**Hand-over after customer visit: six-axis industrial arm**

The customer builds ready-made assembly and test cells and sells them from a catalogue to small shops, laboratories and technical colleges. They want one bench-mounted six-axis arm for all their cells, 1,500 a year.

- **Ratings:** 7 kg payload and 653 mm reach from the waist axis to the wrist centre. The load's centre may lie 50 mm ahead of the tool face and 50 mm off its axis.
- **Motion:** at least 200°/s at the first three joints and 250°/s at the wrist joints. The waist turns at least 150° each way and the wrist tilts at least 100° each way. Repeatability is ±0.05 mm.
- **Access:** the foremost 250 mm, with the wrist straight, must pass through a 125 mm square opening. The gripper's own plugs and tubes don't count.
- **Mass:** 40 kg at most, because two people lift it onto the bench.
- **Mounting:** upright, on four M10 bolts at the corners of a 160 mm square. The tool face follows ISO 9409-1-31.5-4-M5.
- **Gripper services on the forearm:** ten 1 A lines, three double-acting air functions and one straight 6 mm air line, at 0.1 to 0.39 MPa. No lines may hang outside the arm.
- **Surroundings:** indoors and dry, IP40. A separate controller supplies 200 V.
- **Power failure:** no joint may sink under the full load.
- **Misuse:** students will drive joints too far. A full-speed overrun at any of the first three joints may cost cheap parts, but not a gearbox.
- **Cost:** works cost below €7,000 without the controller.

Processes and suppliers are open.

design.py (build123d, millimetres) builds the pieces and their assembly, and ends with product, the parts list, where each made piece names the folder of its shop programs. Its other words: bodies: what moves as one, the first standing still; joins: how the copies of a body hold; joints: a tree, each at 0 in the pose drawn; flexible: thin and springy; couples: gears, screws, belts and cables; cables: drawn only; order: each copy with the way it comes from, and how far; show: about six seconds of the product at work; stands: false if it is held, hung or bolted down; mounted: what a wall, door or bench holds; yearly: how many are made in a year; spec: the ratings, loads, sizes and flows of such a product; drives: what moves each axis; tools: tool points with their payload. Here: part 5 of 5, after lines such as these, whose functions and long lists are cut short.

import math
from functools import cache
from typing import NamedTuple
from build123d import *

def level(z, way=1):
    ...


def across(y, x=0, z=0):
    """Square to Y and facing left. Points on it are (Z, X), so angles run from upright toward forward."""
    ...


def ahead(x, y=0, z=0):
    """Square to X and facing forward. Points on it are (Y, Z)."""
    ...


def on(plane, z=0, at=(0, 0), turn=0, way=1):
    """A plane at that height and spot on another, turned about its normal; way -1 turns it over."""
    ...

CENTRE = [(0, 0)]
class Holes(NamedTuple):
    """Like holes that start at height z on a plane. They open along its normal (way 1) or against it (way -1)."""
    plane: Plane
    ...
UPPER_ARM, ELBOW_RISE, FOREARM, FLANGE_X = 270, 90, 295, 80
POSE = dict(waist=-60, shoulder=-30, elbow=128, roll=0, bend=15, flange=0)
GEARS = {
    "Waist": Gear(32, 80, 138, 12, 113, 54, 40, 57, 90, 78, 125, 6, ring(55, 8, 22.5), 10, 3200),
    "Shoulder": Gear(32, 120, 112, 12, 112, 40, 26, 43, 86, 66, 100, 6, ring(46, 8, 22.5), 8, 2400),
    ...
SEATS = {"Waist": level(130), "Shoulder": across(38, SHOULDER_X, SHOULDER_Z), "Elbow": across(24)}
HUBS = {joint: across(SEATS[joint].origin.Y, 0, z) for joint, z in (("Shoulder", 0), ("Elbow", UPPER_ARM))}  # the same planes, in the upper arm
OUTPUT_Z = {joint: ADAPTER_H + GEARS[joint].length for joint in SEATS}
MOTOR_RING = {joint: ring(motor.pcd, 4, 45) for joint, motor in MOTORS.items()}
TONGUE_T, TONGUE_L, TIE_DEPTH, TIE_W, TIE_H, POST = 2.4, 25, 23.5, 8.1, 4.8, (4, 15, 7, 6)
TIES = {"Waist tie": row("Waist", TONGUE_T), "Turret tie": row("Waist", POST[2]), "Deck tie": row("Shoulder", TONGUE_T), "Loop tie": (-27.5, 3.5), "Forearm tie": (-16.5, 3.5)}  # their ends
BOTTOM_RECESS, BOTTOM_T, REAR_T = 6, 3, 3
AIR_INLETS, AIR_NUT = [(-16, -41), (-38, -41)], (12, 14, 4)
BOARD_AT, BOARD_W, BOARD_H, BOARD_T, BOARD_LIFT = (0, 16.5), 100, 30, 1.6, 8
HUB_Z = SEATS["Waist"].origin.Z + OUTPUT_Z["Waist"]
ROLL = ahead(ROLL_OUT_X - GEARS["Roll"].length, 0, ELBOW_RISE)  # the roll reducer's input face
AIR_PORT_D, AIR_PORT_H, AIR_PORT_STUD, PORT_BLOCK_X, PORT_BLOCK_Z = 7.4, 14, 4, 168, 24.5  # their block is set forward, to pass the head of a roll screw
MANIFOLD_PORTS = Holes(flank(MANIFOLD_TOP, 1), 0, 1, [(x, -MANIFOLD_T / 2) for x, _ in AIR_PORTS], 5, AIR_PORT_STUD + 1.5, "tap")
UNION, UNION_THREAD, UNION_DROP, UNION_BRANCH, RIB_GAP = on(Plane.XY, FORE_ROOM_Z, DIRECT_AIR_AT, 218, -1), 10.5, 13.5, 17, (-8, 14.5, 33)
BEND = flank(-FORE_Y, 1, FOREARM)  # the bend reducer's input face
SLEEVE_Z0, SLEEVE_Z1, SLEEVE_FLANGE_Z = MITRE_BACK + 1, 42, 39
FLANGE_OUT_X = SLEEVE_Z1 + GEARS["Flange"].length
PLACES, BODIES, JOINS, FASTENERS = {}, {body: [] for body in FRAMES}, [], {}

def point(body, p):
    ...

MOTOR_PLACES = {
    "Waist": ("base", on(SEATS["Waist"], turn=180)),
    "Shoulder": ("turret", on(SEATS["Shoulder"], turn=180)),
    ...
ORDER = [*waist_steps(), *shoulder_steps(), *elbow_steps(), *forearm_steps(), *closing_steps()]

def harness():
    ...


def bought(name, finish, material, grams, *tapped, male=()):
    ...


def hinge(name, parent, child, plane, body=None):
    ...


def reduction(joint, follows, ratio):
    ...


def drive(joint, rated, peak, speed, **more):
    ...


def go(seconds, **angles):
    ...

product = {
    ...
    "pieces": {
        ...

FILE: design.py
        "Board standoff": bought("hexagon spacer M3 x 8, male and female", "brass", "brass", 1.3, Holes(Plane.XY, BOARD_LIFT, 1, CENTRE, 3, 5, "tap"), male=[(3, REAR_T)]),
        "Tie post": bought("hexagon spacer M4 x 15, male and female", "zinc steel", "steel", 5, Holes(Plane.XY, POST[1], 1, CENTRE, 4, 8, "tap"), male=[(4, POST[3])]),
        **{name: bought("cable tie 4.8 x 200", "black plastic", "PA6", 1) | {"flexible": True} for name in TIES},
        "Harness clip": bought("rubber-lined P-clip, 18 mm", "zinc steel", "steel", 9),
        "Large motor plug": bought("keyed flat motor plug, 250 V 10 A", "black plastic", "PBT-GF30 V0", 4),
        "Small motor plug": bought("keyed flat motor plug, 250 V 3 A", "black plastic", "PBT-GF30 V0", 2),
        "Encoder plug": bought("keyed round encoder plug, 6 poles and screen, 30 V 1 A", "nickel", "brass", 2),
        "Signal plug": bought("signal plug, key A, 12 poles, 50 V 1 A", "light grey plastic", "PBT-GF30 V0", 1),
        "Valve plug": bought("signal plug, key B, 12 poles, 50 V 1 A", "light grey plastic", "PBT-GF30 V0", 1),
        "Brake plug": bought("keyed brake plug, 2 poles, 50 V 1 A", "black plastic", "PBT-GF30 V0", 1),
        "Motor socket": bought("round panel connector, shell 28, for motors, brakes and encoders, 250 V 13 A", "#4a4d3a paint", "aluminium", 130),
        "Signal socket": bought("round panel connector, 19 poles, 1 A", "black plastic", "PBT-GF30 V0", 25),
        "User socket": bought("round panel connector, 10 poles, 1 A, M18 x 1", "black plastic", "PBT-GF30 V0", 22, male=[(18, 9)]),
        "User cap": bought("dust cap for a 10-pole round connector", "black plastic", "TPE", 4),
        "Battery": bought("encoder backup battery 3.6 V, primary ER14505 in a panel holder with lead and plug", "black plastic", "ABS", 28),
        "Air inlet": bought("push-in bulkhead union 6 mm, M12 x 1", "nickel", "brass", 16, male=[(12, REAR_T + 9)]),
        "Air inlet nut": bought("bulkhead nut M12 x 1", "nickel", "brass", 2, Holes(Plane.XY, AIR_NUT[2], 1, CENTRE, 12, AIR_NUT[2], "tap")),
        "Air port": bought("push-in fitting 4 mm, M5, round, with inner hexagon", "light grey plastic", "brass", 2, male=[(5, AIR_PORT_STUD)]),
        "Direct air port": bought("push-in bulkhead elbow union 6 mm, M12 x 1", "light grey plastic", "brass", 14, male=[(12, UNION_THREAD)]),
        "Manifold": bought("valve island, three 5/2 double-solenoid valves, 24 V 0.35 W", "aluminium", "aluminium", 70, MANIFOLD_PORTS),
        "Valve": bought("valve island, three 5/2 double-solenoid valves, 24 V 0.35 W", "light grey plastic", "PBT-GF30", 25),
    },
    "bodies": BODIES,
    # Every screw in a drive or stop is class 12.9 and goes in with thread locker; so do the set screws
    "joins": JOINS,
    "joints": [
        hinge("waist", "base", "turret", level(HUB_Z)),
        hinge("shoulder", "turret", "upper arm", on(SEATS["Shoulder"], OUTPUT_Z["Shoulder"])),
        hinge("elbow", "upper arm", "elbow housing", on(HUBS["Elbow"], OUTPUT_Z["Elbow"])),
        hinge("roll", "elbow housing", "forearm", on(ROLL, GEARS["Roll"].ring_z)),
        hinge("bend", "forearm", "wrist", across(0, FOREARM)),
        hinge("flange", "wrist", "tool flange", ahead(FLANGE_OUT_X)),
        *(hinge(f"{joint.lower()} rotor", body, f"{joint.lower()} rotor", plane) for joint, (body, plane) in MOTOR_PLACES.items()),
        hinge("roll input", "elbow housing", "roll input", ROLL),
        hinge("bend input", "forearm", "bend input", BEND),
        hinge("flange input", "wrist", "flange input", ahead(SLEEVE_Z1)),
        hinge("cross shaft", "wrist", "cross shaft", across(SLEEVE_Z1)),
    ],
    "couples": [
        reduction("Waist", "waist rotor", -GEARS["Waist"].ratio),
        reduction("Shoulder", "shoulder rotor", -GEARS["Shoulder"].ratio),
        reduction("Elbow", "elbow rotor", GEARS["Elbow"].ratio),  # its output stands in the upper arm, and its housing turns
        *(reduction(joint, f"{joint.lower()} input", -GEARS[joint].ratio) for joint in ("Roll", "Bend", "Flange")),
        {"follows": "roll rotor", "drive": "roll input", "between": ["Small pulley-1", "Large pulley-1"], "belt": "Roll belt-1"},
        {"follows": "bend rotor", "drive": "bend input", "between": ["Small pulley-4", "Small pulley-2"], "belt": "Bend belt-1"},
        {"follows": "cross shaft", "drive": "flange input", "ratio": -1, "between": ["Mitre gear-2", "Mitre gear-1"]},
        # This pulley turns on the bend axis, so the motor also turns with the bend; the controller adds that share
        {"follows": "flange rotor", "drive": "cross shaft", "between": ["Flange pulley-1", "Small pulley-3"], "belt": "Flange belt-1"},
    ],
    # Rated: the motor's rated torque, times the ratio, times 0.75 (0.7 with a belt). Peak: the lower of three times that and the reducer's limit.
    # The roll's hollow shaft loses 0.27 N m in its seals: (0.318 x 2 x 0.95 - 0.27) x 50 leaves 16.7
    # The first three could turn at 262.5, 240 and 300 degrees/s; the controller holds them to 210, for the sake of their stops
    "drives": [drive("Waist", 76, 228, 210), drive("Shoulder", 114, 247, 210), drive("Elbow", 48, 107, 210),
               drive("Roll", 16, 44, 300), drive("Bend", 17.8, 37, 300), drive("Flange", 7.4, 16, 480, **{"with": "bend"})],
    "tools": [{"on": "Tool flange-1", "at": point("tool flange", (FLANGE_X, 0, 0)), "payload_kg": 7}],
    # The controller stands in its own cabinet. It holds the breaker, the rails' fuses, the six amplifiers and the two-channel stop circuit, which cuts
    # the motors' supply and the brakes' 24 V, so that the brakes close. Rails, all through the rear plate:
    #   200 V three-phase, one amplifier a motor: waist and shoulder 2.8 A (8.5 peak), elbow 1.6 A (5), roll, bend and flange 1 A (3).
    #     From the motor socket in the orange sleeve, out of which each motor's cores run unbroken to its plug; the waist's lead goes straight.
    #     With the power off, the amplifiers short the windings, which stops the waist: it alone has no brake, as no weight turns it.
    #   24 V, 1.3 A, from the controller's brake output, one pair in the orange sleeve: to the brakes of shoulder, elbow and roll in their motors' leads,
    #     and on through the roll to those of bend and flange, 0.21 A each, in leads and two-pole plugs of their own.
    #   5 V, 0.6 A, and the serial bus of the six encoders: motor socket, battery board, green sleeve, green lead, round plug.
    #     A sense pair holds the 5 V at the board, and the doubled cores leave the wrist 4.9 V. The screens meet on a plated hole of the board, over a spacer on the earthed plate.
    #   3.6 V, under 1 mA, encoders' turn count: battery, diode and resistor on the board, then with the 5 V. A 0.33 F capacitor gives 13 minutes to change the cell.
    #   24 V, 0.1 A, six valve solenoids, and ten user lines of 1 A: signal socket, board, green sleeve, the plugs of valve island and user socket.
    #   Earth: from the motor socket to the stud in the rear plate, and in the orange sleeve to each motor's frame and to the upper arm's screw. A user's lead goes to the turret's pad.
    #   Air, 0.1 to 0.39 MPa: one blue 6 mm tube to the valve island, whose galleries lead to its six 4 mm ports, and one 6 mm tube straight through.
    # At the roll, the loose cores and the tubes twist over the 280 mm between the loop's tie and the forearm's; the loop in the rear cap gives the length that this takes
    "cables": harness(),
    # The roll belt circles the harness. To change it, the forearm comes off its four screws, and its leads and tubes are unplugged and drawn back through the liner
    # The harness is one loom. It is laid into each trough and tied while that joint is open, and its free end is drawn through the next link as this goes on;
    # the clips close round it through the arm's hatch. The order leaves the loom out
    "order": ORDER,
    "show": [
        go(1.1, waist=-85, shoulder=25, elbow=95, bend=60),
        go(0.6, shoulder=48, elbow=92, bend=40),
        go(0.6, shoulder=15, elbow=90, bend=75, flange=90),
        go(1.8, waist=90, shoulder=0, elbow=70, roll=180, bend=-60, flange=360),
        go(1.0, shoulder=48, elbow=92, roll=0, bend=40, flange=180),
        go(1.6, **POSE),
    ],
    # It is lifted folded, with the brakes on, by two people or in two slings: one round the middle of the upper arm, one round the elbow housing's neck
    "stands": False,
    "mounted": ["Base-1"],
    "spec": {"grams": 35000, "volts": 200, "ip": 40, "mates": [["Tool flange-1", "PCD 31.5"], ["Base-1", "holes 160"]],
             "loads": [{"on": "Tool flange-1", "newtons": 70, "way": [0, 0, -1], "at": point("tool flange", (FLANGE_X, 0, 0))}]},
}
